Back from the drone rental firm. They hire small filming quadcopters to crews who fly indoors, close to actors and furniture, and units come back knocked about. They want a 3-inch pusher cinewhoop frame as a bare kit. Their workshop fits motors, electronics and battery; ready to fly it weighs about 300 g. We would supply 300 a year. It is a mid-priced product, and spares must stay affordable.

**It must take**
- Motors with four M2 holes on a 9 to 12 mm circle, 4.5 N thrust each. Screws may enter the motor 2.5 mm at most. Propellers are 76 mm; on the lowest motor the blades start 11.4 mm from its mounting face.
- A flight controller up to 32.5 mm square (3.5 mm corner radius), M2 holes 25.5 mm square, and a video transmitter on 20 or 25.5 mm.
- A flight camera 19 to 20 mm wide, 19 mm high and 10 mm deep behind its M2 side screws, tilting 0 to 45 degrees.
- A 35 g action camera with one 4 mm tongue for an M3 bolt, shielded from motor vibration.
- A 100 g four-cell pack, changed without tools.
- A video antenna with a 2.8 to 3.2 mm stem, and a receiver T antenna up to 2.7 mm thick.

**It must survive**
- 50 N down on the pack: a hand, or a hard landing.
- A 20 N sideways bump on the propeller protection, without breaking it or pushing it into a blade.
- A 20 N downward knock on the flight camera.

**Limits**
- The bare frame goes into a case pocket 200 x 200 x 80 mm.
- Kit mass 80 g at most, since every gram costs flight time.
- Nothing within 1 mm of a blade in normal flight.
- Any broken structural part replaced with small hand tools in 15 minutes, without glue.

---

**What the knocks and the 80 g ask for**

Thrust is small: 4.5 N at each motor. The harder cases are 50 N on the pack, 20 N on the guard and 20 N on the flight camera. A rental frame should yield where it touches the world and come apart with screws where it breaks.

**1. One flat plate on top, motors hanging below**

One plate carries the motors, boards, cameras and battery, so every fixing is a hole or slot cut in one set-up. A two-plate sandwich around the motors would add a second large plate to the heaviest piece.

The top plate is 3 mm phenolic laminate. It routs cleanly, insulates the boards and does not screen the antennas.
- 7075 aluminium loses on mass. The plate is about 12.5 cm³, so 12.5 x (2.8 - 1.4) adds 17.5 g and takes the kit to about 92 g.
- Carbon laminate is about seven times stiffer, but it costs more, conducts and screens radio. This is a real trade-off: I expect a phenolic pad to lift about 0.7 mm at full thrust, and the plate to break sooner in a crash.

**2. Four low rings that share walls**

The rotor axes form an 82 mm square. The ring bores have a 41.6 mm radius and centres 1.6 mm further out than the rotors in x and y. That leaves 2 x 42.6 - 2 x 41.6 = 2 mm of wall between neighbours. On the rotor centres the bores would overlap by 1.2 mm. The smallest tip gap is 41.6 - 2.3 - 38 = 1.3 mm.

The bump sets this size. At the outermost point the gap is 41.6 + 1.6 - 38 = 5.2 mm. Bores of 40.8 mm, 0.8 mm off the rotors, would leave 3.6 mm there, and 20 N moves such a ring about 4 mm.

A full duct, 24 mm deep with a 1 mm wall, would weigh about 25 g against about 14 g for these 4 mm high rings. It would break the mass limit, and a thin wall would meet the furniture first.

The guard is one PA12 print, made flat so that the layers run round the rings. A mould of this size does not pay at 300 a year. The price of joining the rings is that one broken ring means a new guard.

For the bump, I treat the ring between two sockets as a built-in beam. 20 N, 20 mm from one and 34 mm from the other, gives about 159 N mm over 4 x 3²/6 = 6 mm³, or 26 MPa against about 48 MPa.

**3. Legs that are springs, feet and guard mounts at once**

Under each motor pad sits a TPU hub, 17.8 mm across and 4 mm thick, with three arched legs. The toes pass through sockets outside the rings and stand 9.4 mm below them as feet. Metal posts in the same twelve places would need 24 screws and give no springing.

- The knee of a leg stays 3.0 mm from the blades of the lowest motor.
- Each neck is 4.4 to 4.5 mm wide in a 4.3 mm socket. Barbs catch 0.4 mm on each side below it.
- M2 x 9 screws pass 3 mm of plate and 4 mm of hub, so they enter the motor by 2 mm of the 2.5 mm allowed. They form their own thread in 1.7 mm slots, which holds a bare hub without nuts.

The kit needs 1,200 hubs a year, enough for a simple two-plate mould. The barbs are soft enough to strip from the core, so the mould has no slides.

**4. A bay for the boards, closed below**

Four aluminium standoffs, 20 mm long, stand 23.5 mm from the centre. The controller sits turned by 45 degrees, its corners pointing at them. A 32.5 mm board with 3.5 mm corners reaches 21.5 mm and the standoffs begin at 21.75 mm.

A 2 mm phenolic plate with vents closes the bay. Screws from below clamp it and the guard's bosses to the standoffs. A washer in each boss spreads the standoff's load on the nylon.

The screw heads clear the floor by 6.2 mm. I estimate that the legs sink 0.5 mm under 300 g and let the heads touch down at about 35 N. Until then each motor pad carries up to 9 N through its struts, which is to be tested. In a 50 N landing the standoffs then take the rest. I size the deck as if two standoffs bore all 50 N. The rear strap slot is the narrow place: 25 N x 9.7 mm over 2 x 3.7 x 3²/6 mm³ gives 22 MPa, against about 100 MPa in bending for this laminate.

**5. Two cameras on one set of screws**

The action camera needs isolation, so its platform floats on four hollow silicone dampers. A foam pad under a bolted platform would be simpler, but the bolts would carry the vibration past it. The platform's base stands on 1.5 mm feet, which clear the 1.2 mm lower flanges of the dampers.

The flight camera's cradle lies under the plate. The same four M2 x 14 screws hold base and cradle. The pivot is 28 mm ahead of the front rotors. At the worst tilt, near 27 degrees, the rear edge of a 20 mm camera passes about 1.6 mm from the lowest motor's blades. A 20 N knock acts 32.5 mm ahead of the front screws, a moment of 0.65 N m.

**6. Leads, antennas and battery**

Motor wires run along the struts to the controller. The battery lead passes a pair of windows at the tail. The video antenna's lead rises through the notch behind them into a split tube that grips the stem. Two ears carry the T antenna. A 16 mm strap through two deck slots holds the pack on a 2 mm rubber pad, which lifts it clear of the 1.2 mm screw heads.

**Making**
- Top and bottom plates: phenolic laminate, drilled and routed.
- Motor hubs: TPU, injection moulded, with 1 degree of draft on rim and legs.
- Guard, cradle, mount base, camera platform, antenna holder: PA12, powder printed without tooling.
- Battery pad: self-adhesive EPDM, cut from sheet.
- Bought: 4 standoffs, 4 dampers, 4 washers, 22 M2 button screws, 6 lock nuts, a strap with buckle. The workshop adds two more M2 x 9 screws per motor.

**Assembly**
1. Screw the standoffs under the top plate, with threadlocker.
2. Pull the dampers into the mount base. Put in its four screws, then cradle and nuts below.
3. Fit the antenna holder, then the four hubs.
4. Stick on the pad and thread the strap.
5. Press the platform onto the dampers. It comes after the screws it covers.
6. Lay the washers in the guard, start all twelve toes in their funnels and pull each home.
7. Screw on the bottom plate to 0.06 N m, with threadlocker.

For service, a 32.5 mm board does not pass flat through the guard's centre: it needs 16.25 mm on the diagonals and finds 14.6 mm. I therefore plan on taking the guard off to fit or change it.

**Check against the brief**
- Case pocket: met, 180 x 180 x 63.2 mm over hard parts in 200 x 200 x 80 mm; the strap folds down.
- Mass: not shown. About 74 g by estimate is too near 80 g: the first kit must be weighed, and get lighter screws if it is over.
- Blade clearance: not shown. At rest it is 1.3 mm at the tightest place, before print tolerance; at full thrust the 0.7 mm lift leaves about 1.0 mm at the flight camera. Both must be worked out, the ring bores widened a little or the camera's pivot raised if need be, and full thrust tested.
- Motor, board, camera and antenna fits: met by slots for 9 to 12 mm circles, 20 and 25.5 mm hole squares, springy cheeks 19.5 mm apart, a 4.4 mm hinge gap, 2.6 mm spring jaws and 3 mm ear holes, though the largest controller must be centred, with only 0.2 mm to each standoff.
- Tool-free battery change: met, by the strap.
- 4.5 N thrust: to be tested, with the 0.7 mm lift.
- 50 N on the pack: to be tested; 22 MPa at the slot, the struts not worked out, which must be done before release.
- 20 N bump, strength: to be tested; 26 MPa.
- 20 N bump, blade contact: not shown. The smaller ring's 4 mm goes with legs that reach 40 mm. These reach 42 mm and are softer, so the ring moves at most 4 x (42/40)³ = 4.6 mm, and the gap there is 5.2 mm. It matters with tall motors, whose blades reach down to the ring, and is to be tested with them all round the guard. The guard's release and the hub mould wait for that test, since any further growth would move the sockets too. At the eight sockets that a wall meets first, the gap is only 4.4 mm. Their movement must be worked out, and the legs stiffened if it comes near that.
- 20 N on the flight camera: to be tested.
- Vibration at the action camera: to be tested.
- Close to actors: open. The rings end 8.2 mm below the top of the lowest motor's blades, within a finger's reach. I must ask the firm which motors it fits, and raise the rings for low ones.
- Repair in 15 minutes without glue: no structural part is glued, though threadlocker must be renewed. The time is to be tested, and is probably missed for the top plate, since everything else must move to the new one, which also needs a fresh self-adhesive pad. Before release I must ask the firm whether this one swap may take longer and use that pad.
- Price and spares: not costed; the release waits for both.

design.py (build123d, millimetres) builds the pieces and their assembly, and ends with product, the parts list, where each made piece names the folder of its shop programs. Its other words: bodies: what moves as one, the first standing still; joins: how the copies of a body hold; joints: a tree, each at 0 in the pose drawn; springs: their two ends; order: each copy with the way it comes from, and how far; show: about six seconds of the product at work; in_place: wound, tied or threaded where it sits; carries: the load of its use; yearly: how many are made in a year; spec: the ratings, loads, sizes and flows of such a product; turn: leaves its place by turning; tools: tool points with their payload.

FILE: design.py
from math import cos, radians, sin, tan

from build123d import *


# The kit is sold bare: motors, propellers, boards, cameras and battery are the buyer's. The nose points to -y.
# The hubs are TPU, Shore 95A; they are moulded, not printed

# ---- Layout
MOTOR = 41  # each rotor axis from both centre lines
ROTORS = [Rot(0, 0, turn) * Pos(MOTOR, MOTOR) for turn in range(0, 360, 90)]
DECK = 40  # top of the top plate over the floor
PLATE_T = 3
UNDER = DECK - PLATE_T
M2_CUT = 2.1  # M2 clearance in the laminate
M2_PRINT = 2.4  # M2 clearance in a print
POST = 23.5  # the side standoffs from the centre
POSTS = [(POST, 0), (0, POST), (-POST, 0), (0, -POST)]

# ---- Standard faces
MOTOR_PCD = (9, 12)  # M2 motor bases, 9 to 12 mm bolt circle (14xx to 16xx motors)
MOTOR_BORE = 5.2  # clears the shaft's end and its clip
SLOT_R = sum(MOTOR_PCD) / 4
SLOT_TRAVEL = (MOTOR_PCD[1] - MOTOR_PCD[0]) / 2
# The hub screws are motor screws: M2x9, on the 9 mm circle, they go 2 mm into the motor's base (2.5 at most). The buyer adds two more a motor.
HUB_SCREWS = [rotor * Pos(side * MOTOR_PCD[0] / 2, 0) for rotor in ROTORS for side in (1, -1)]
WHOOP_PATTERN = 25.5  # M2 square of video transmitters and all-in-one flight controllers; boards to 32.5 square with R3.5 corners go between the standoffs
MINI_PATTERN = 20  # M2 square of mini stacks
WHOOP_R, MINI_R = WHOOP_PATTERN * cos(radians(45)), MINI_PATTERN * cos(radians(45))
WHOOP_TRAVEL = 1
VTX_Y = 44  # centre of the transmitter's patterns
CAMERA_GAP = 19.5  # 19 to 20 mm micro FPV camera, M2 side screws; each cheek springs 0.25 either way

# ---- Top plate, right half; a corner is (x, y, radius)
PAD_TIP, PAD_LOBE, PAD_NOTCH = 8.7, 2.4, 3.9
LOBE_R, NOTCH_R, CORNER_R = 2.8, 3, 0.8
NOSE_R = 1.3
NOSE_Y, NOSE_BAR = -39.5, 4
RAIL_IN, RAIL_OUT = 23, 26.2
DECK_X, SPINE_X, CROSS_BAR = 12.2, 7.2, 4.2
TAIL_X, TAIL_Y, TAIL_EAR, TAIL_NOTCH_Y, TAIL_NOTCH_R = 7.5, 65, 2.9, 60.3, 4.2
TAIL_SCREWS = [(TAIL_X, TAIL_Y), (-TAIL_X, TAIL_Y)]
FRONT_STRUT = [(MOTOR + PAD_LOBE, -32.6, LOBE_R), (36, -32.7, 5), (RAIL_OUT, -21.8, 3)]
REAR_STRUT = [(RAIL_OUT, 15.8, 4), (35.6, 31.8, 4), (MOTOR + PAD_LOBE, 32.5, LOBE_R)]
TAIL_STRUT = [(37.2, 44.6, 1.5), (TAIL_X + TAIL_EAR, 61.4, 3)]
WINDOWS = [
    [(11.5, NOSE_Y + NOSE_BAR, 2), (31.6, NOSE_Y + NOSE_BAR, CORNER_R), (11.5, -16.9, CORNER_R)],
    [(DECK_X, -11.8, CORNER_R), (RAIL_IN, -18, CORNER_R), (RAIL_IN, -CROSS_BAR / 2, 2), (DECK_X, -CROSS_BAR / 2, CORNER_R)],
    [(DECK_X, CROSS_BAR / 2, CORNER_R), (RAIL_IN, CROSS_BAR / 2, 2), (RAIL_IN, 22, 1.5), (DECK_X, 29, CORNER_R)],
    [(SPINE_X, 36.5, CORNER_R), (11, 36.5, 2), (25.6, 26.4, 3), (32.2, 34.2, 3), (32.2, 41.2, 2), (17.6, 50.8, 3), (SPINE_X, 50.8, CORNER_R)],
    [(1.3, 38, CORNER_R), (4.8, 38, CORNER_R), (4.8, 53, 1.5), (3.2, 55, CORNER_R), (1.3, 55, CORNER_R)],  # battery lead way
]
STRAP_Y, STRAP_SLOT = 13.8, (17, 2.6)  # no longer than the strap needs, since the deck bends most here

# ---- Guard
RING_CENTRE, RING_IN, RING_OUT = 42.6, 41.6, 44.6  # a 3-inch propeller runs 1.3 or more clear of its ring, and 5.2 at the outermost point, where a bump pushes the ring in
RING_Z, RING_H = 9.4, 4
RING_TOP = RING_Z + RING_H
RING_LIP, RING_GROOVE, RING_EDGE, RING_LEAN = 0.8, 0.6, 0.4, 1  # the lower lip stands out by the lean
BRIDGE_R, BRIDGE_SWEEP = 40, 57
BRIDGE_CENTRE = RING_CENTRE + ((RING_OUT + BRIDGE_R) ** 2 - RING_CENTRE**2) ** 0.5  # the bridge is tangent to both its rings
SOCKET_IN, SOCKET_OUT, SOCKET_W, SOCKET_CROWN, SOCKET_FLARE = 44.4, 51.6, 9.2, 1.1, 1.1
EYE_W, EYE_PLAY, EYE_LEAD = 4.3, 0.1, 0.4  # 0.1 to 0.2 tight across the neck, with play in its depth
MOUTH_R = 51.6  # the eye opens outward as a funnel that reaches past the splayed toe, so that all toes start together
STANDOFF_L, STANDOFF_D, STANDOFF_THREAD, STANDOFF_EDGE = 20, 3.5, 7, 0.2
WASHER_BORE, WASHER_D, WASHER_T = 2.2, 5, 0.3  # ISO 7089 M2, spreads a standoff's load on its boss
WASHER_Z, WASHER_SEAT_D, WASHER_SEAT_H = UNDER - STANDOFF_L - WASHER_T, 5.3, 0.6
POST_BOSS_D, POST_BOSS_H, POST_WEB_L, POST_WEB_W = 7, WASHER_Z + WASHER_SEAT_H - RING_Z, 8, 3.4

# ---- Motor hub and its legs
HUB_D, HUB_T, HUB_EDGE = 17.8, 4, 0.5
DRAFT = 1  # on the hub's rim and the legs' sides, half of it in bore and slots
HUB_SLOT = 1.7  # the M2 screws form their own thread in it: they hold the bare hub, and don't shake loose
LEG_SPREAD = 69  # between neighbouring legs; the middle one points diagonally outward
LEG_ANGLES = [45 - LEG_SPREAD, 45, 45 + LEG_SPREAD]
LEG_T, LEG_ROOT_W, LEG_KNEE_W, LEG_EDGE = 2.8, 4.3, 3.2, 0.6
LEG_START, LEG_Z = 8, UNDER - HUB_T + LEG_T / 2
ARCH_R, ARCH_TURN, KNEE_R, FOOT_SPLAY = 73, 19, 25.5, 10
ANKLE_R = LEG_START + (ARCH_R - KNEE_R) * sin(radians(ARCH_TURN)) + KNEE_R * cos(radians(FOOT_SPLAY))  # where the knee runs into the straight foot
ANKLE_Z = LEG_Z - ARCH_R + (ARCH_R - KNEE_R) * cos(radians(ARCH_TURN)) + KNEE_R * sin(radians(FOOT_SPLAY))
FOOT_T = LEG_T / cos(radians(FOOT_SPLAY))
SHOULDER_W, SHOULDER_H, FLARE_H = 6.2, 1, 6.5
NECK_W, NECK_TAPER = 4.4, 0.1  # inside the socket
BARB_W, BARB_LAND, BARB_H = 5.1, 0.5, 2  # a square barb on each side face catches 0.4 under the socket, however the leg bends
FOOT_W, TOE_W = 4.2, 3.3
TOE_BEVEL, TOE_H = 0.6, 2  # leads the toe into its funnel

# ---- Bottom plate
BOTTOM_T, BOTTOM_REACH, BOTTOM_INSET, BOTTOM_CORNER = 2, 27, 0.4, 1.5
VENT_W, VENT_PITCH, VENT_LENGTHS = 3, 6, (18, 22, 18)

# ---- Soft mount
MOUNT_Y, DAMPER_X, DAMPER_Y = -37.5, 12.5, 8.3
DAMPERS = [(DAMPER_X, MOUNT_Y), (0, MOUNT_Y + DAMPER_Y), (-DAMPER_X, MOUNT_Y), (0, MOUNT_Y - DAMPER_Y)]
MOUNT_T, MOUNT_R, MOUNT_EDGE = 3, 4.7, 0.4
NOSE_SCREW, EAR_SCREW = (5.5, -36.5), (7, -24)
MOUNT_SCREWS = [NOSE_SCREW, EAR_SCREW, (-EAR_SCREW[0], EAR_SCREW[1]), (-NOSE_SCREW[0], NOSE_SCREW[1])]
MOUNT_EAR_R, MOUNT_FOOT_D, MOUNT_FOOT_H = 4.3, 5.4, 1.5
KEY_WAY = 3  # lets a key down to the front standoff's screw
FLANGE_D, FLANGE_T, DAMPER_NECK, DAMPER_BORE = 7.8, 1.2, 5, 2.6
BELLY_D, BELLY_SEAT, BELLY_H, BELLY_WALL = 8.8, 6.8, 7, 1
BASE_Z = DECK + MOUNT_FOOT_H
PLATFORM_Z = BASE_Z + MOUNT_T + BELLY_H
DAMPER_Z, DAMPER_H = BASE_Z - FLANGE_T, BELLY_H + 2 * (MOUNT_T + FLANGE_T)
PITCH, ROLL, YAW = 10, 8, 6  # what the dampers give each way
LUG_GAP, LUG_T, LUG_D, LUG_Z = 4.4, 3.8, 8.4, 4.5  # for the tongue of a stripped action camera
LUG_HOLE = 3.3  # for its M3 hinge bolt

# ---- Flight camera cradle; heights from the top plate's underside
CHEEK_T, CRADLE_T, CHEEK_TAPER, CHEEK_WAIST = 3, 3.2, 0.8, -3.5
CHEEK = [(-33, 0), (-54, 0, 20), (-71.5, 3.2, 1.5), (-74.3, -8, 2.5), (-44, -8, 6), (-33, -4.4)]
CAMERA_PIVOT = (-69, -1)  # a camera 10 deep behind its screws, tilted up to 45 degrees, clears the blades of a 1404, the lowest motor (11.4 to its seat)
BRACE = [(CAMERA_GAP / 2, -55.5), (CAMERA_GAP / 2, -51.2, 9), (2, -43, 2)]
BRACE_WINDOW = [(CAMERA_GAP / 2, -40.6), (7.2, -43.4), (CAMERA_GAP / 2, -46.2)]
CRADLE_EAR_R, CRADLE_POST_D = 3.2, 4.5

# ---- Antenna holder; y from its screws, heights from the deck
HOLDER_T, HOLDER_FRONT, HOLDER_BACK, HOLDER_CORNER = 2, -2, 4, 2
EAR_T, EAR_R, EAR_AT, EAR_LEAN = 2.4, 3.3, (5.5, 11.9), 15
EAR_HEEL = 7.5
EAR_HOLE = 3  # for the receiver's T antenna, which passes in front of the tube
TUBE_D, TUBE_BORE, TUBE_L, TUBE_LEAN, TUBE_Y = 5.4, 3.4, 14.2, 45, 1.9
TUBE_SLIT, SLIT_L, JAW_GAP, JAW_L, JAW_RAMP = 0.8, 9, 2.6, 1, 1.2  # two spring jaws grip the video antenna's stem, 2.8 to 3.2 across
WEB_T, WEB_H, WEB_R, WEB_LAP = 2, 3, 1.8, 0.3
HEAD_ROOM = 4

# ---- Battery pad and strap; the strap's corners are (y, height over the deck, radius)
GRIP_L, GRIP_W, GRIP_T, GRIP_CORNER = 30, 15.5, 2, 0.5
STRAP_W, STRAP_T, SEAM_X, SEAM_W = 16, 1.2, 5.1, 0.7
BUCKLE_WIRE, BUCKLE_W, BUCKLE_PITCH, BUCKLE_Y = 1.5, 18.5, 5.5, -10.3
EYE_R = BUCKLE_WIRE / 2 + STRAP_T  # both eyes lie on the deck
STRAP_UNDER, STRAP_BEND = -PLATE_T - 0.8, 1.3
STRAP_LOOP = [(STRAP_Y, 2, 5), (20.5, 18, 14), (13.5, 30, 8), (-4, 25, 25), (-14.5, 16, 14)]

# ---- M2 button screws and ISO 10511 nylon-insert nuts
M2, M2_PITCH, HEAD_D, HEAD_H, HEAD_RIM, HEAD_TOP, KEY, KEY_DEPTH = 2, 0.4, 3.5, 1.2, 0.25, 1.9, 1.3, 0.9
NUT_AF, NUT_H, COLLAR_D, COLLAR_TOP, COLLAR_H = 4, 1.6, 3.8, 3.2, 0.6
SCREW_LENGTHS = (8, 9, 14)


def rounded(corners):
    """A polygon; a corner with a third number is rounded to that radius."""
    area = sum(a[0] * b[1] - b[0] * a[1] for a, b in zip(corners, corners[1:] + corners[:1]))
    with BuildSketch() as shape:
        Polygon(*[c[:2] for c in (corners if area > 0 else corners[::-1])], align=None)
        for x, y, *radius in corners:
            if radius:
                fillet(shape.vertices().sort_by_distance((x, y, 0))[0], radius[0])
    return shape.sketch


def both_sides(half):
    """The corners of a right half, and back along their mirror image."""
    return half + [(-x, *rest) for x, *rest in half[::-1] if x]


def round_about(points, radius):
    """The convex outline that runs at a radius round these points."""
    with BuildSketch() as shape:
        add(rounded(points))
        offset(amount=radius)
    return shape.sketch


def motor_face(width):
    """The bore and the four screw slots of a motor's base."""
    with BuildSketch() as face:
        Circle(MOTOR_BORE / 2)
        with PolarLocations(SLOT_R, 4):
            SlotCenterToCenter(SLOT_TRAVEL, width)
    return face.sketch


def pad_corners(y):
    """The four lobes of a right motor pad, anticlockwise from the inner one."""
    lobe = [(PAD_TIP, -PAD_LOBE, LOBE_R), (PAD_TIP, PAD_LOBE, LOBE_R), (PAD_NOTCH, PAD_NOTCH, NOTCH_R)]
    return [(MOTOR + u * c - v * s, y + u * s + v * c, r) for c, s in ((-1, 0), (0, -1), (1, 0), (0, 1)) for u, v, r in lobe]


def make_top_plate():
    nose = [(MOTOR - PAD_TIP, NOSE_Y, NOSE_R)]
    tail = [(TAIL_X + side * TAIL_EAR, TAIL_Y + TAIL_EAR, LOBE_R) for side in (1, -1)] + [(TAIL_X - TAIL_EAR, TAIL_NOTCH_Y, TAIL_NOTCH_R)]
    half = nose + pad_corners(-MOTOR)[1:9] + FRONT_STRUT + REAR_STRUT + pad_corners(MOTOR)[5:11] + TAIL_STRUT + tail
    with BuildPart() as plate:
        with BuildSketch():
            add(rounded(both_sides(half)))
        extrude(amount=PLATE_T)
        with BuildSketch():  # windows
            for window in WINDOWS:
                add(rounded(window))
            mirror(about=Plane.YZ)
        extrude(amount=PLATE_T, mode=Mode.SUBTRACT)
        with BuildSketch():
            with GridLocations(2 * MOTOR, 2 * MOTOR, 2, 2):
                add(motor_face(M2_CUT))
            with PolarLocations(WHOOP_R, 4):  # flight controller, turned by 45 degrees
                SlotCenterToCenter(WHOOP_TRAVEL, M2_CUT)
            with GridLocations(0, 2 * STRAP_Y, 1, 2):
                SlotOverall(*STRAP_SLOT)
        extrude(amount=PLATE_T, mode=Mode.SUBTRACT)
        with Locations((0, 0), (0, VTX_Y)), GridLocations(MINI_PATTERN, MINI_PATTERN, 2, 2):
            Hole(M2_CUT / 2)
        with Locations((0, VTX_Y)), GridLocations(WHOOP_PATTERN, WHOOP_PATTERN, 2, 2):
            Hole(M2_CUT / 2)
        with Locations(*POSTS, *MOUNT_SCREWS, *TAIL_SCREWS):
            Hole(M2_CUT / 2)
    return plate.part


def make_bottom_plate():
    with BuildPart() as plate:
        with BuildSketch() as star:
            Circle(BOTTOM_REACH)
            with GridLocations(2 * RING_CENTRE, 2 * RING_CENTRE, 2, 2):
                Circle(RING_IN + BOTTOM_INSET, mode=Mode.SUBTRACT)
            fillet(star.vertices(), BOTTOM_CORNER)
        extrude(amount=BOTTOM_T)
        with BuildSketch(Plane.XY.rotated((0, 0, 45))):  # cooling air for the boards
            for k, length in enumerate(VENT_LENGTHS):
                with Locations((0, (k - 1) * VENT_PITCH)):
                    SlotOverall(length, VENT_W)
        extrude(amount=BOTTOM_T, mode=Mode.SUBTRACT)
        with Locations(*POSTS):
            Hole(M2_CUT / 2)
        with PolarLocations(MINI_R, 4):  # 20 x 20 board, turned by 45 degrees
            Hole(M2_CUT / 2)
    return plate.part


def foot_r(z):
    """How far the middle of a splayed foot lies from its rotor axis at this height."""
    return ANKLE_R + (ANKLE_Z - z) * tan(radians(FOOT_SPLAY))


def leg_side():
    """A leg along x, seen from the side: arch, knee and straight foot with a bevelled toe."""
    tip, toe = foot_r(0) + FOOT_T / 2 - TOE_BEVEL, foot_r(TOE_H) + FOOT_T / 2
    with BuildSketch() as side:
        with BuildLine():
            arch = JernArc((LEG_START, LEG_Z), (1, 0), ARCH_R, -ARCH_TURN)
            knee = JernArc(arch @ 1, arch % 1, KNEE_R, ARCH_TURN + FOOT_SPLAY - 90)
            Line(knee @ 1, (foot_r(-LEG_T), -LEG_T))
        trace(line_width=LEG_T)
        add(rounded([(0, 0), (tip, 0), (toe, TOE_H), (toe, UNDER), (0, UNDER)]), mode=Mode.INTERSECT)
    return Plane.XZ * side.sketch


def leg():
    """One leg along x, standing on the floor: arch, flared shoulder, neck and barbed foot."""
    side = leg_side()
    knee_w = LEG_KNEE_W - 2 * (UNDER - RING_TOP) * tan(radians(DRAFT))  # before the draft widens it
    with BuildPart() as bow:
        with BuildSketch(Plane.XY.offset(UNDER)):
            add(rounded([(LEG_START / 2, LEG_ROOT_W / 2), (SOCKET_OUT, knee_w / 2), (SOCKET_OUT, -knee_w / 2), (LEG_START / 2, -LEG_ROOT_W / 2)]))
        extrude(amount=RING_Z - UNDER, taper=-DRAFT)
        extrude(side, SHOULDER_W, both=True, mode=Mode.INTERSECT)
        back = bow.faces().filter_by(GeomType.CYLINDER).filter_by(lambda f: f.normal_at().Z > 0)
        chamfer(back.edges().filter_by(lambda e: e.geom_type != GeomType.LINE), LEG_EDGE)
    widths = [(TOE_W, 0), (FOOT_W, RING_Z - BARB_H), (BARB_W, RING_Z - BARB_LAND), (BARB_W, RING_Z), (NECK_W, RING_Z), (NECK_W + NECK_TAPER, RING_TOP),
              (SHOULDER_W, RING_TOP), (SHOULDER_W, RING_TOP + SHOULDER_H), (LEG_KNEE_W - 3 * LEG_EDGE, RING_TOP + FLARE_H)]
    with BuildPart() as foot:
        with BuildSketch(Plane.YZ):
            add(rounded(both_sides([(width / 2, z) for width, z in widths])))
        extrude(amount=MOUTH_R + LEG_T)
        extrude(side, SHOULDER_W, both=True, mode=Mode.INTERSECT)
    with BuildPart() as whole:
        add(bow.part)
        split(bisect_by=Plane.XY.offset(RING_TOP))
        add(foot.part)
    return whole.part


def make_motor_hub():
    one_leg = leg()
    with BuildPart() as hub:
        with Locations((0, 0, UNDER - HUB_T / 2)):
            Cone(HUB_D / 2, HUB_D / 2 - HUB_T * tan(radians(DRAFT)), HUB_T)
        chamfer(hub.edges().group_by(Axis.Z)[-1], HUB_EDGE)
        for angle in LEG_ANGLES:
            add(one_leg, rotation=(0, 0, angle))
        with BuildSketch(Plane.XY.offset(UNDER)):
            add(motor_face(HUB_SLOT))
        extrude(amount=-HUB_T, taper=-DRAFT / 2, mode=Mode.SUBTRACT)
    return hub.part


def rim_section(back, face):
    """The guard's section between two radii: a plain back and a leaning, grooved face."""
    way = 1 if face > back else -1
    foot, low, middle, high = ((face + way * RING_LEAN * (1 - z / RING_H), z) for z in (0, RING_LIP, RING_H / 2, RING_H - RING_LIP))
    with BuildSketch() as section:
        with BuildLine():
            Polyline(low, foot, (back, 0), (back, RING_H - RING_EDGE), (back + way * RING_EDGE, RING_H), (face, RING_H), high)
            ThreePointArc(high, (middle[0] - way * RING_GROOVE, middle[1]), low)
        make_face()
    return section.sketch


def socket_block():
    """The waisted block that takes one leg, along x."""
    with BuildPart() as block:
        for z, waist in ((0, 0), (RING_LIP, 0), (RING_H / 2, RING_GROOVE), (RING_H - RING_LIP, 0), (RING_H, 0)):
            out, half = SOCKET_OUT + SOCKET_FLARE * z / RING_H, SOCKET_W / 2 - waist
            with BuildSketch(Plane.XY.offset(z)):
                with BuildLine():
                    Polyline((out - SOCKET_CROWN, half), (SOCKET_IN, half), (SOCKET_IN, -half), (out - SOCKET_CROWN, -half))
                    ThreePointArc((out - SOCKET_CROWN, -half), (out, 0), (out - SOCKET_CROWN, half))
                make_face()
        loft(ruled=True)
    return block.part


def socket_eye():
    """The foot's way through its socket, along x: a funnel on the outer side and a lead-in on the other three."""
    half = (FOOT_T + EYE_PLAY) / 2
    throat = foot_r(RING_Z) + half
    with BuildPart() as eye:
        for z, lead in ((0, 0), (RING_H - EYE_LEAD, 0), (RING_H, EYE_LEAD)):
            inner, outer = foot_r(RING_Z + z) - half - lead, throat + (MOUTH_R - throat) * z / RING_H
            with BuildSketch(Plane.XY.offset(z)), Locations((inner, 0)):
                Rectangle(outer - inner, EYE_W + 2 * lead, align=(Align.MIN, Align.CENTER))
        loft(ruled=True)
    return eye.part


def make_ring_guard():
    sockets = [rotor * Rot(0, 0, angle) for rotor in ROTORS for angle in LEG_ANGLES]
    block, eye = socket_block(), socket_eye()
    with BuildPart() as ring:
        revolve(Plane.XZ * rim_section(RING_IN, RING_OUT), Axis.Z)
    with BuildPart() as bore:  # the propeller's room, with the ring's broken top edge
        revolve(Plane.XZ * rounded([(0, 0), (RING_IN, 0), (RING_IN, RING_H - RING_EDGE), (RING_IN + RING_EDGE, RING_H), (0, RING_H)]), Axis.Z)
    with BuildPart() as bridge:
        revolve(Plane.XZ.rotated((0, 0, 180 - BRIDGE_SWEEP / 2)) * rim_section(BRIDGE_R + RING_OUT - RING_IN, BRIDGE_R), Axis.Z, BRIDGE_SWEEP)
    with BuildPart() as guard:
        with GridLocations(2 * RING_CENTRE, 2 * RING_CENTRE, 2, 2):
            add(ring.part)
            add(bore.part, mode=Mode.SUBTRACT)
        with Locations(*sockets):
            add(block)
        with PolarLocations(BRIDGE_CENTRE, 4):
            add(bridge.part)
        with Locations(*sockets):
            add(eye, mode=Mode.SUBTRACT)
        with BuildSketch(), PolarLocations(POST, 4):  # fills the wedge between two rings behind each boss
            Rectangle(POST_WEB_L, POST_WEB_W, align=(Align.MIN, Align.CENTER))
        extrude(amount=RING_H)
        with BuildSketch(), Locations(*POSTS):
            Circle(POST_BOSS_D / 2)
        extrude(amount=POST_BOSS_H)
        with Locations((0, 0, POST_BOSS_H)), Locations(*POSTS):
            CounterBoreHole(M2_PRINT / 2, WASHER_SEAT_D / 2, WASHER_SEAT_H)
    return guard.part


def make_camera_cradle():
    inner, middle, outer = (CAMERA_GAP / 2 + k * CHEEK_T for k in (0, 0.5, 1))
    tail_y, (toe_y, toe_z, _) = EAR_SCREW[1] + CRADLE_EAR_R, CHEEK[3]
    with BuildPart() as cradle:
        with BuildSketch(Plane.YZ.offset(inner)):
            add(rounded(CHEEK))
            with Locations(CAMERA_PIVOT):
                Circle(M2_PRINT / 2, mode=Mode.SUBTRACT)
        extrude(amount=CHEEK_T)
        with BuildSketch(Plane.XZ):  # the cheek thins toward its lower edge
            add(rounded([(outer, CHEEK_WAIST), (outer - CHEEK_TAPER, toe_z - CHEEK_TAPER), (outer, toe_z - CHEEK_TAPER)]))
        extrude(amount=-toe_y, mode=Mode.SUBTRACT)
        mirror(about=Plane.YZ)
        with BuildSketch():  # the web between the cheeks, with its two braces
            add(rounded(both_sides([(inner, tail_y, CRADLE_EAR_R), (inner, CHEEK[0][0]), (middle, CHEEK[0][0]), (middle, BRACE[0][1]), *BRACE])))
            add(rounded(BRACE_WINDOW), mode=Mode.SUBTRACT)
            add(rounded([(-x, y) for x, y in BRACE_WINDOW]), mode=Mode.SUBTRACT)
            with Locations((0, tail_y)):  # round the front standoff
                SlotCenterToCenter(2 * (tail_y + POST), CRADLE_POST_D, rotation=90, mode=Mode.SUBTRACT)
        extrude(amount=-CRADLE_T)
        with Locations(*MOUNT_SCREWS):
            Hole(M2_PRINT / 2)
    return cradle.part


def make_mount_base():
    with BuildPart() as base:
        with BuildSketch():
            add(round_about(DAMPERS, MOUNT_R))
            add(round_about(MOUNT_SCREWS, MOUNT_EAR_R))
            with Locations((0, MOUNT_EAR_R - POST)):
                SlotCenterToCenter(2 * MOUNT_EAR_R, KEY_WAY, rotation=90, mode=Mode.SUBTRACT)
        extrude(amount=MOUNT_T)
        with BuildSketch(), Locations(*MOUNT_SCREWS):  # feet, which leave room for the dampers' lower flanges
            Circle(MOUNT_FOOT_D / 2)
        extrude(amount=-MOUNT_FOOT_H)
        with Locations(*DAMPERS):
            Hole(DAMPER_NECK / 2)
        with Locations(*MOUNT_SCREWS):
            Hole(M2_PRINT / 2)
    return base.part


def make_camera_platform():
    hinge = (MOUNT_Y, MOUNT_T + LUG_Z)
    with BuildPart() as platform:
        with BuildSketch():
            add(round_about(DAMPERS, MOUNT_R))
        extrude(amount=MOUNT_T)
        chamfer(platform.edges().group_by(Axis.Z)[0], MOUNT_EDGE)
        for start in (LUG_GAP / 2, -LUG_GAP / 2 - LUG_T):
            with BuildSketch(Plane.YZ.offset(start)):
                with Locations(hinge):
                    Circle(LUG_D / 2)
                    Rectangle(LUG_D, LUG_Z, align=(Align.CENTER, Align.MAX))
                    Circle(LUG_HOLE / 2, mode=Mode.SUBTRACT)
            extrude(amount=LUG_T)
        with Locations(*DAMPERS):
            Hole(DAMPER_NECK / 2)
    return platform.part


def make_antenna_holder():
    outer, inner = TAIL_X + TAIL_EAR, TAIL_X + TAIL_EAR - EAR_T
    lean = (0, sin(radians(TUBE_LEAN)), cos(radians(TUBE_LEAN)))
    tube = Plane((0, TUBE_Y, 0), x_dir=(1, 0, 0), z_dir=lean)
    web = Plane((0, TUBE_Y, 0), x_dir=(1, 0, 0), z_dir=-tube.y_dir)
    neck = EAR_R * cos(radians(EAR_LEAN)), -EAR_R * sin(radians(EAR_LEAN))
    with BuildPart() as bore:  # round, but for a ramped flat on each jaw
        with BuildSketch(Plane.YZ):
            add(rounded(both_sides([(TUBE_D / 2, -TUBE_L), (TUBE_D / 2, TUBE_L - SLIT_L), (JAW_GAP / 2, TUBE_L - JAW_L - JAW_RAMP), (JAW_GAP / 2, TUBE_L - JAW_RAMP), (TUBE_BORE / 2, TUBE_L)])))
        extrude(amount=TUBE_D / 2, both=True)
        Cylinder(TUBE_BORE / 2, 2 * TUBE_L, mode=Mode.INTERSECT)
    with BuildPart() as holder:
        with BuildSketch(Plane.YZ.offset(outer)):  # an ear
            add(rounded([(0, 0), (EAR_HEEL, 0), (EAR_AT[0] + neck[0], EAR_AT[1] + neck[1]), (EAR_AT[0] - neck[0], EAR_AT[1] - neck[1]), (0, HOLDER_T)]))
            with Locations(EAR_AT):
                Circle(EAR_R)
                Circle(EAR_HOLE / 2, mode=Mode.SUBTRACT)
        extrude(amount=-EAR_T)
        with BuildSketch(web):  # blends the ear into the tube
            Rectangle(inner + EAR_T / 2, WEB_H + WEB_R, align=Align.MIN)
            left, right = TUBE_D / 2 - WEB_LAP, inner + WEB_LAP
            add(rounded([(left, WEB_H, WEB_R), (right, WEB_H, WEB_R), (right, TUBE_L), (left, TUBE_L)]), mode=Mode.SUBTRACT)
        extrude(amount=WEB_T / 2, both=True)
        mirror(about=Plane.YZ)
        with BuildSketch():
            add(rounded(both_sides([(TAIL_X - TAIL_EAR, HOLDER_FRONT), (TAIL_X - HOLDER_CORNER, -TAIL_EAR), (outer, -TAIL_EAR, HOLDER_CORNER), (outer, HOLDER_BACK)])))
        extrude(amount=HOLDER_T)
        with BuildSketch(tube.offset(-TUBE_D)):
            Circle(TUBE_D / 2)
        extrude(amount=TUBE_L + TUBE_D)
        split(bisect_by=Plane.XY)
        with Locations(tube):
            add(bore.part, mode=Mode.SUBTRACT)
        with BuildSketch(Plane(tube.origin, x_dir=lean, z_dir=(1, 0, 0))), Locations((TUBE_L, 0)):  # the slit between the jaws
            SlotOverall(2 * SLIT_L, TUBE_SLIT)
        extrude(amount=TUBE_D / 2 + WEB_LAP, both=True, mode=Mode.SUBTRACT)
        with Locations((0, 0, HOLDER_T + EAR_AT[1])), GridLocations(2 * TAIL_X, 0, 2, 1):
            CounterBoreHole(M2_PRINT / 2, HEAD_ROOM / 2, EAR_AT[1])
    return holder.part


def make_battery_pad():
    with BuildPart() as pad:
        with BuildSketch():
            RectangleRounded(GRIP_L, GRIP_W, GRIP_CORNER)
        extrude(amount=GRIP_T)
    return pad.part


def make_damper():
    """Hollow silicone ball with a neck and a flange at each end."""
    seat, neck = BELLY_H / 2, BELLY_H / 2 + MOUNT_T
    with BuildPart() as damper:
        with BuildSketch(Plane.XZ.shift_origin((0, 0, DAMPER_H / 2))) as section:
            with BuildLine():
                for way in (1, -1):
                    Polyline((BELLY_SEAT / 2, way * seat), (DAMPER_NECK / 2, way * seat), (DAMPER_NECK / 2, way * neck), (FLANGE_D / 2, way * neck), (FLANGE_D / 2, way * (neck + FLANGE_T)),
                             (DAMPER_BORE / 2, way * (neck + FLANGE_T)), (DAMPER_BORE / 2, way * (seat - BELLY_WALL)), (BELLY_SEAT / 2 - BELLY_WALL, way * (seat - BELLY_WALL)))
                ThreePointArc((BELLY_SEAT / 2, seat), (BELLY_D / 2, 0), (BELLY_SEAT / 2, -seat))
                ThreePointArc((BELLY_SEAT / 2 - BELLY_WALL, seat - BELLY_WALL), (BELLY_D / 2 - BELLY_WALL, 0), (BELLY_SEAT / 2 - BELLY_WALL, BELLY_WALL - seat))
            make_face()
            fillet(section.vertices().filter_by(lambda v: abs(v.Y) > neck + FLANGE_T / 2), FLANGE_T / 2)
        revolve(axis=Axis.Z)
    return damper.part


def make_strap():
    """Hook-and-loop band: sewn round the buckle's rear bar, under the deck, over the battery's room, round the front bar and back on itself."""
    bars = [(BUCKLE_Y, EYE_R), (BUCKLE_Y - BUCKLE_PITCH, EYE_R)]
    corners = [(BUCKLE_Y - STRAP_T, EYE_R + STRAP_T / 2), (-STRAP_Y, 0, STRAP_BEND), (-STRAP_Y, STRAP_UNDER, STRAP_BEND), (STRAP_Y, STRAP_UNDER, STRAP_BEND), *STRAP_LOOP, bars[1]]
    with BuildLine() as band:
        FilletPolyline(*[c[:2] for c in corners], radius=[c[2] for c in corners[1:-1]])
    back = Wire(band.wire().order_edges()[10:])
    flap, seam = (back.offset_2d(k * STRAP_T, side=Side.RIGHT, closed=False) for k in (0.9, 1.3))
    with BuildPart() as strap:
        with BuildSketch(Plane.YZ):
            trace(band.line, STRAP_T)
            trace(flap, STRAP_T)
            with Locations(*bars):
                Circle(EYE_R)
                Circle(BUCKLE_WIRE / 2, mode=Mode.SUBTRACT)
        extrude(amount=STRAP_W / 2, both=True)
        with BuildSketch(Plane.YZ.offset(SEAM_X), Plane.YZ.offset(-SEAM_X)):  # stitched seams
            trace(seam, SEAM_W)
        extrude(amount=SEAM_W / 2, both=True, mode=Mode.SUBTRACT)
    return strap.part


def make_buckle():
    with BuildPart() as buckle:
        with BuildLine() as loop:
            FilletPolyline((-BUCKLE_W / 2, 0), (BUCKLE_W / 2, 0), (BUCKLE_W / 2, BUCKLE_PITCH), (-BUCKLE_W / 2, BUCKLE_PITCH), radius=BUCKLE_WIRE, close=True)
        with BuildSketch(Plane.YZ):
            Circle(BUCKLE_WIRE / 2)
        sweep(path=loop.wire())
    return buckle.part


def make_standoff():
    with BuildPart() as standoff:
        Cylinder(STANDOFF_D / 2, STANDOFF_L, align=(Align.CENTER, Align.CENTER, Align.MIN))
        chamfer(standoff.edges().filter_by(GeomType.CIRCLE), STANDOFF_EDGE)
        with Locations(Plane.XY.offset(STANDOFF_L), -Plane.XY):
            Hole(M2 / 2, STANDOFF_THREAD)
    return standoff.part


def make_washer():
    with BuildPart() as washer:
        Cylinder(WASHER_D / 2, WASHER_T, align=(Align.CENTER, Align.CENTER, Align.MIN))
        Hole(WASHER_BORE / 2)
    return washer.part


def make_screw(length):
    with BuildPart() as screw:
        with BuildSketch(Plane.XZ):
            with BuildLine():
                Polyline((HEAD_TOP / 2, HEAD_H), (0, HEAD_H), (0, -length), (M2 / 2 - HEAD_RIM, -length), (M2 / 2, HEAD_RIM - length), (M2 / 2, 0), (HEAD_D / 2, 0), (HEAD_D / 2, HEAD_RIM))
                RadiusArc((HEAD_TOP / 2, HEAD_H), (HEAD_D / 2, HEAD_RIM), HEAD_D / 2)
            make_face()
        revolve(axis=Axis.Z)
        with BuildSketch(Plane.XY.offset(HEAD_H)):
            RegularPolygon(KEY / 2, 6, major_radius=False)
        extrude(amount=-KEY_DEPTH, mode=Mode.SUBTRACT)
    return screw.part


def make_nut():
    with BuildPart() as nut:
        with BuildSketch():
            RegularPolygon(NUT_AF / 2, 6, major_radius=False)
        extrude(amount=NUT_H)
        with Locations((0, 0, NUT_H)):
            Cone(COLLAR_D / 2, COLLAR_TOP / 2, COLLAR_H, align=(Align.CENTER, Align.CENTER, Align.MIN))
        Hole(M2 / 2)
    return nut.part


if __name__ == "__main__":
    hub, damper, standoff, washer, nut = make_motor_hub(), make_damper(), make_standoff(), make_washer(), make_nut()
    screw_8, screw_9, screw_14 = (make_screw(length) for length in SCREW_LENGTHS)
    assembly = Compound(children=[
        Location((0, 0, UNDER)) * make_top_plate(),  # Top plate-1
        *[rotor * hub for rotor in ROTORS],  # Motor hub
        Location((0, 0, RING_Z)) * make_ring_guard(),  # Ring guard-1
        Location((0, 0, RING_Z - BOTTOM_T)) * make_bottom_plate(),  # Bottom plate-1
        Location((0, 0, UNDER)) * make_camera_cradle(),  # Camera cradle-1
        Location((0, 0, BASE_Z)) * make_mount_base(),  # Mount base-1
        Location((0, 0, PLATFORM_Z)) * make_camera_platform(),  # Camera platform-1
        *[Location((x, y, DAMPER_Z)) * damper for x, y in DAMPERS],  # Damper
        Location((0, TAIL_Y, DECK)) * make_antenna_holder(),  # Antenna holder-1
        Location((0, 0, DECK)) * make_battery_pad(),  # Battery pad-1
        Location((0, 0, DECK)) * make_strap(),  # Strap-1
        Location((0, BUCKLE_Y, DECK + EYE_R), (0, 0, 180)) * make_buckle(),  # Buckle-1
        *[Location((x, y, UNDER - STANDOFF_L)) * standoff for x, y in POSTS],  # Standoff
        *[Location((x, y, WASHER_Z)) * washer for x, y in POSTS],  # Washer
        *[Location((x, y, DECK)) * screw_8 for x, y in POSTS],  # Screw M2x8
        *[Location((x, y, DECK + HOLDER_T)) * screw_8 for x, y in TAIL_SCREWS],  # Screw M2x8
        *[Location((0, 0, DECK)) * place * screw_9 for place in HUB_SCREWS],  # Screw M2x9
        *[Location((x, y, BASE_Z + MOUNT_T)) * screw_14 for x, y in MOUNT_SCREWS],  # Screw M2x14
        *[Location((x, y, RING_Z - BOTTOM_T), (180, 0, 0)) * screw_14 for x, y in POSTS],  # Screw M2x14
        *[Location((x, y, UNDER - CRADLE_T), (180, 0, 0)) * nut for x, y in MOUNT_SCREWS],  # Nut
        *[Location((x, y, UNDER), (180, 0, 0)) * nut for x, y in TAIL_SCREWS],  # Nut
    ])


def copies(name, first, last):
    return [f"{name}-{k}" for k in range(first, last + 1)]


def printed(folder):
    return {"folder": folder, "material": "PA12", "finish": "#141414 plastic"}


def routed(folder):
    return {"folder": folder, "material": "phenolic laminate", "finish": "#2b2b2d plastic"}


def button_screw(length, pitch=M2_PITCH):
    return {"bought": f"button head socket screw M2x{length}, steel 10.9", "material": "bolt steel 23MnB4", "finish": "blackened steel",
            "threads": [{"male": True, "d": M2, "pitch": pitch, "from": [0, 0, 0], "to": [0, 0, -length]}]}


STRAP = "hook-and-loop battery strap 16 x 180 with steel buckle"
UP, DOWN = [0, 0, 1], [0, 0, -1]

product = {
    "name": "3-inch pusher cinewhoop frame kit",
    "yearly": 300,
    "pieces": {
        "Top plate": routed("top_plate"),
        "Bottom plate": routed("bottom_plate"),
        "Motor hub": {"folder": "motor_hub", "material": "TPU", "finish": "#141414 plastic"},
        "Ring guard": printed("ring_guard"),
        "Camera cradle": printed("camera_cradle"),
        "Mount base": printed("mount_base"),
        "Camera platform": printed("camera_platform"),
        "Antenna holder": printed("antenna_holder"),
        "Battery pad": {"folder": "battery_pad", "material": "rubber EPDM", "finish": "black rubber"},
        "Damper": {"bought": "silicone gimbal damper ball 9 x 15, 40 Shore A", "material": "silicone", "finish": "black rubber"},
        "Strap": {"bought": STRAP, "material": "fabric", "finish": "black fabric"},
        "Buckle": {"bought": STRAP, "material": "mild steel S235", "finish": "chrome"},
        "Standoff": {"bought": "aluminium round standoff M2 x 20, outside 3.5, female-female", "material": "aluminium 6061-T6", "finish": "black paint",
                     "threads": [{"male": False, "d": M2, "pitch": M2_PITCH, "from": [0, 0, end], "to": [0, 0, abs(end - STANDOFF_THREAD)]} for end in (0, STANDOFF_L)]},
        "Washer": {"bought": "ISO7089 M2", "finish": "blackened steel"},
        "Screw M2x8": button_screw(8),
        "Screw M2x9": button_screw(9, -M2_PITCH),  # forms its thread in the hub
        "Screw M2x14": button_screw(14),
        "Nut": {"bought": "ISO10511 M2", "finish": "blackened steel"},
    },
    "bodies": {"frame": ["Top plate-1"], "platform": ["Camera platform-1"]},
    # The kit has no drives, boards or cables. What moves is the camera platform.
    # It has no pivot: it floats on four rubber dampers, and also heaves and sways about 1 mm
    "joints": [{"name": "soft mount", "type": "ball", "on": "frame", "moves": "platform", "at": [0, MOUNT_Y, DAMPER_Z + DAMPER_H / 2], "axis": UP,
                "range": {"tilt": [-PITCH, PITCH], "lean": [-ROLL, ROLL], "turn": [-YAW, YAW]}}],
    "springs": [{"copy": name, "from": ["frame", [x, y, DAMPER_Z]], "to": ["platform", [x, y, DAMPER_Z + DAMPER_H]]} for name, (x, y) in zip(copies("Damper", 1, 4), DAMPERS)],
    "joins": [["Battery pad-1", "Top plate-1", "glue"],  # self-adhesive
              *[[hub, "Ring guard-1", "snap"] for hub in copies("Motor hub", 1, 4)],
              *[[damper, plate, "snap"] for damper in copies("Damper", 1, 4) for plate in ("Mount base-1", "Camera platform-1")]],
    "order": [
        {"put": ["Top plate-1"]},
        {"put": copies("Standoff", 1, 4), "from": DOWN, "travel": 10},
        {"put": copies("Screw M2x8", 1, 4), "from": UP, "travel": 15},  # with threadlocker
        {"group": "soft mount", "steps": [{"put": ["Mount base-1"]}, {"put": copies("Damper", 1, 4), "from": UP, "travel": 15}]},
        {"put": ["@soft mount"], "from": UP, "travel": 20},
        {"put": copies("Screw M2x14", 1, 4), "from": UP, "travel": 30},
        {"put": ["Camera cradle-1"], "from": DOWN, "travel": 25},
        {"put": copies("Nut", 1, 4), "from": DOWN, "travel": 20},
        {"put": ["Antenna holder-1"], "from": UP, "travel": 20},
        {"put": copies("Screw M2x8", 5, 6), "from": UP, "travel": 25},
        {"put": copies("Nut", 5, 6), "from": DOWN, "travel": 10},
        {"put": copies("Motor hub", 1, 4), "from": DOWN, "travel": 20},
        {"put": copies("Screw M2x9", 1, 8), "from": UP, "travel": 15},
        {"put": ["Battery pad-1"], "from": UP, "travel": 10},
        {"put": ["Strap-1", "Buckle-1"], "in_place": "threaded"},
        {"put": ["Camera platform-1"], "from": UP, "travel": 10},
        {"group": "guard", "steps": [{"put": ["Ring guard-1"]}, {"put": copies("Washer", 1, 4), "from": UP, "travel": 5}]},
        {"put": ["@guard"], "from": DOWN, "travel": 20},  # the toes run into the funnels and come out below; each is then pulled home until its barbs spring out
        {"put": ["Bottom plate-1"], "from": DOWN, "travel": 10},
        {"put": copies("Screw M2x14", 5, 8), "from": DOWN, "travel": 20},  # 0.06 N m, which the bosses bear for good; with threadlocker
    ],
    "show": [{"move": {"soft mount.tilt": PITCH}, "seconds": 0.6}, {"move": {"soft mount.tilt": -PITCH}, "seconds": 0.9},
             {"move": {"soft mount.tilt": 0, "soft mount.lean": ROLL}, "seconds": 0.8}, {"move": {"soft mount.lean": -ROLL}, "seconds": 0.9},
             {"move": {"soft mount.lean": 0, "soft mount.turn": YAW}, "seconds": 0.8}, {"move": {"soft mount.turn": -YAW}, "seconds": 0.9},
             {"move": {"soft mount.turn": 0, "soft mount.tilt": PITCH / 3}, "seconds": 0.6}, {"move": {"soft mount.tilt": 0}, "seconds": 0.5}],
    "tools": [{"on": "Camera platform-1", "at": [0, MOUNT_Y, PLATFORM_Z + MOUNT_T + LUG_Z], "payload_kg": 0.035}],  # a stripped action camera
    "carries": [{"on": ["Battery pad-1"], "newtons": 1}, {"on": ["Camera platform-1"], "newtons": 0.35}],  # a 4S 850 mAh pack, and that camera
    "spec": {"grams": 70,
             "loads": [{"on": "Top plate-1", "newtons": 4.5, "way": UP, "at": [MOTOR, MOTOR, DECK]},  # one motor's full thrust
                       {"on": "Battery pad-1", "newtons": 50, "way": DOWN, "at": [0, 0, DECK + GRIP_T]},  # a hand on the pack, or a hard landing
                       {"on": "Ring guard-1", "newtons": 20, "way": [0, 1, 0], "at": [RING_CENTRE, -RING_CENTRE - RING_OUT, RING_TOP]},  # a bump
                       {"on": "Camera cradle-1", "newtons": 20, "way": DOWN, "at": [CAMERA_GAP / 2, CAMERA_PIVOT[0], UNDER + CAMERA_PIVOT[1]]}]},  # a knock on the camera
}
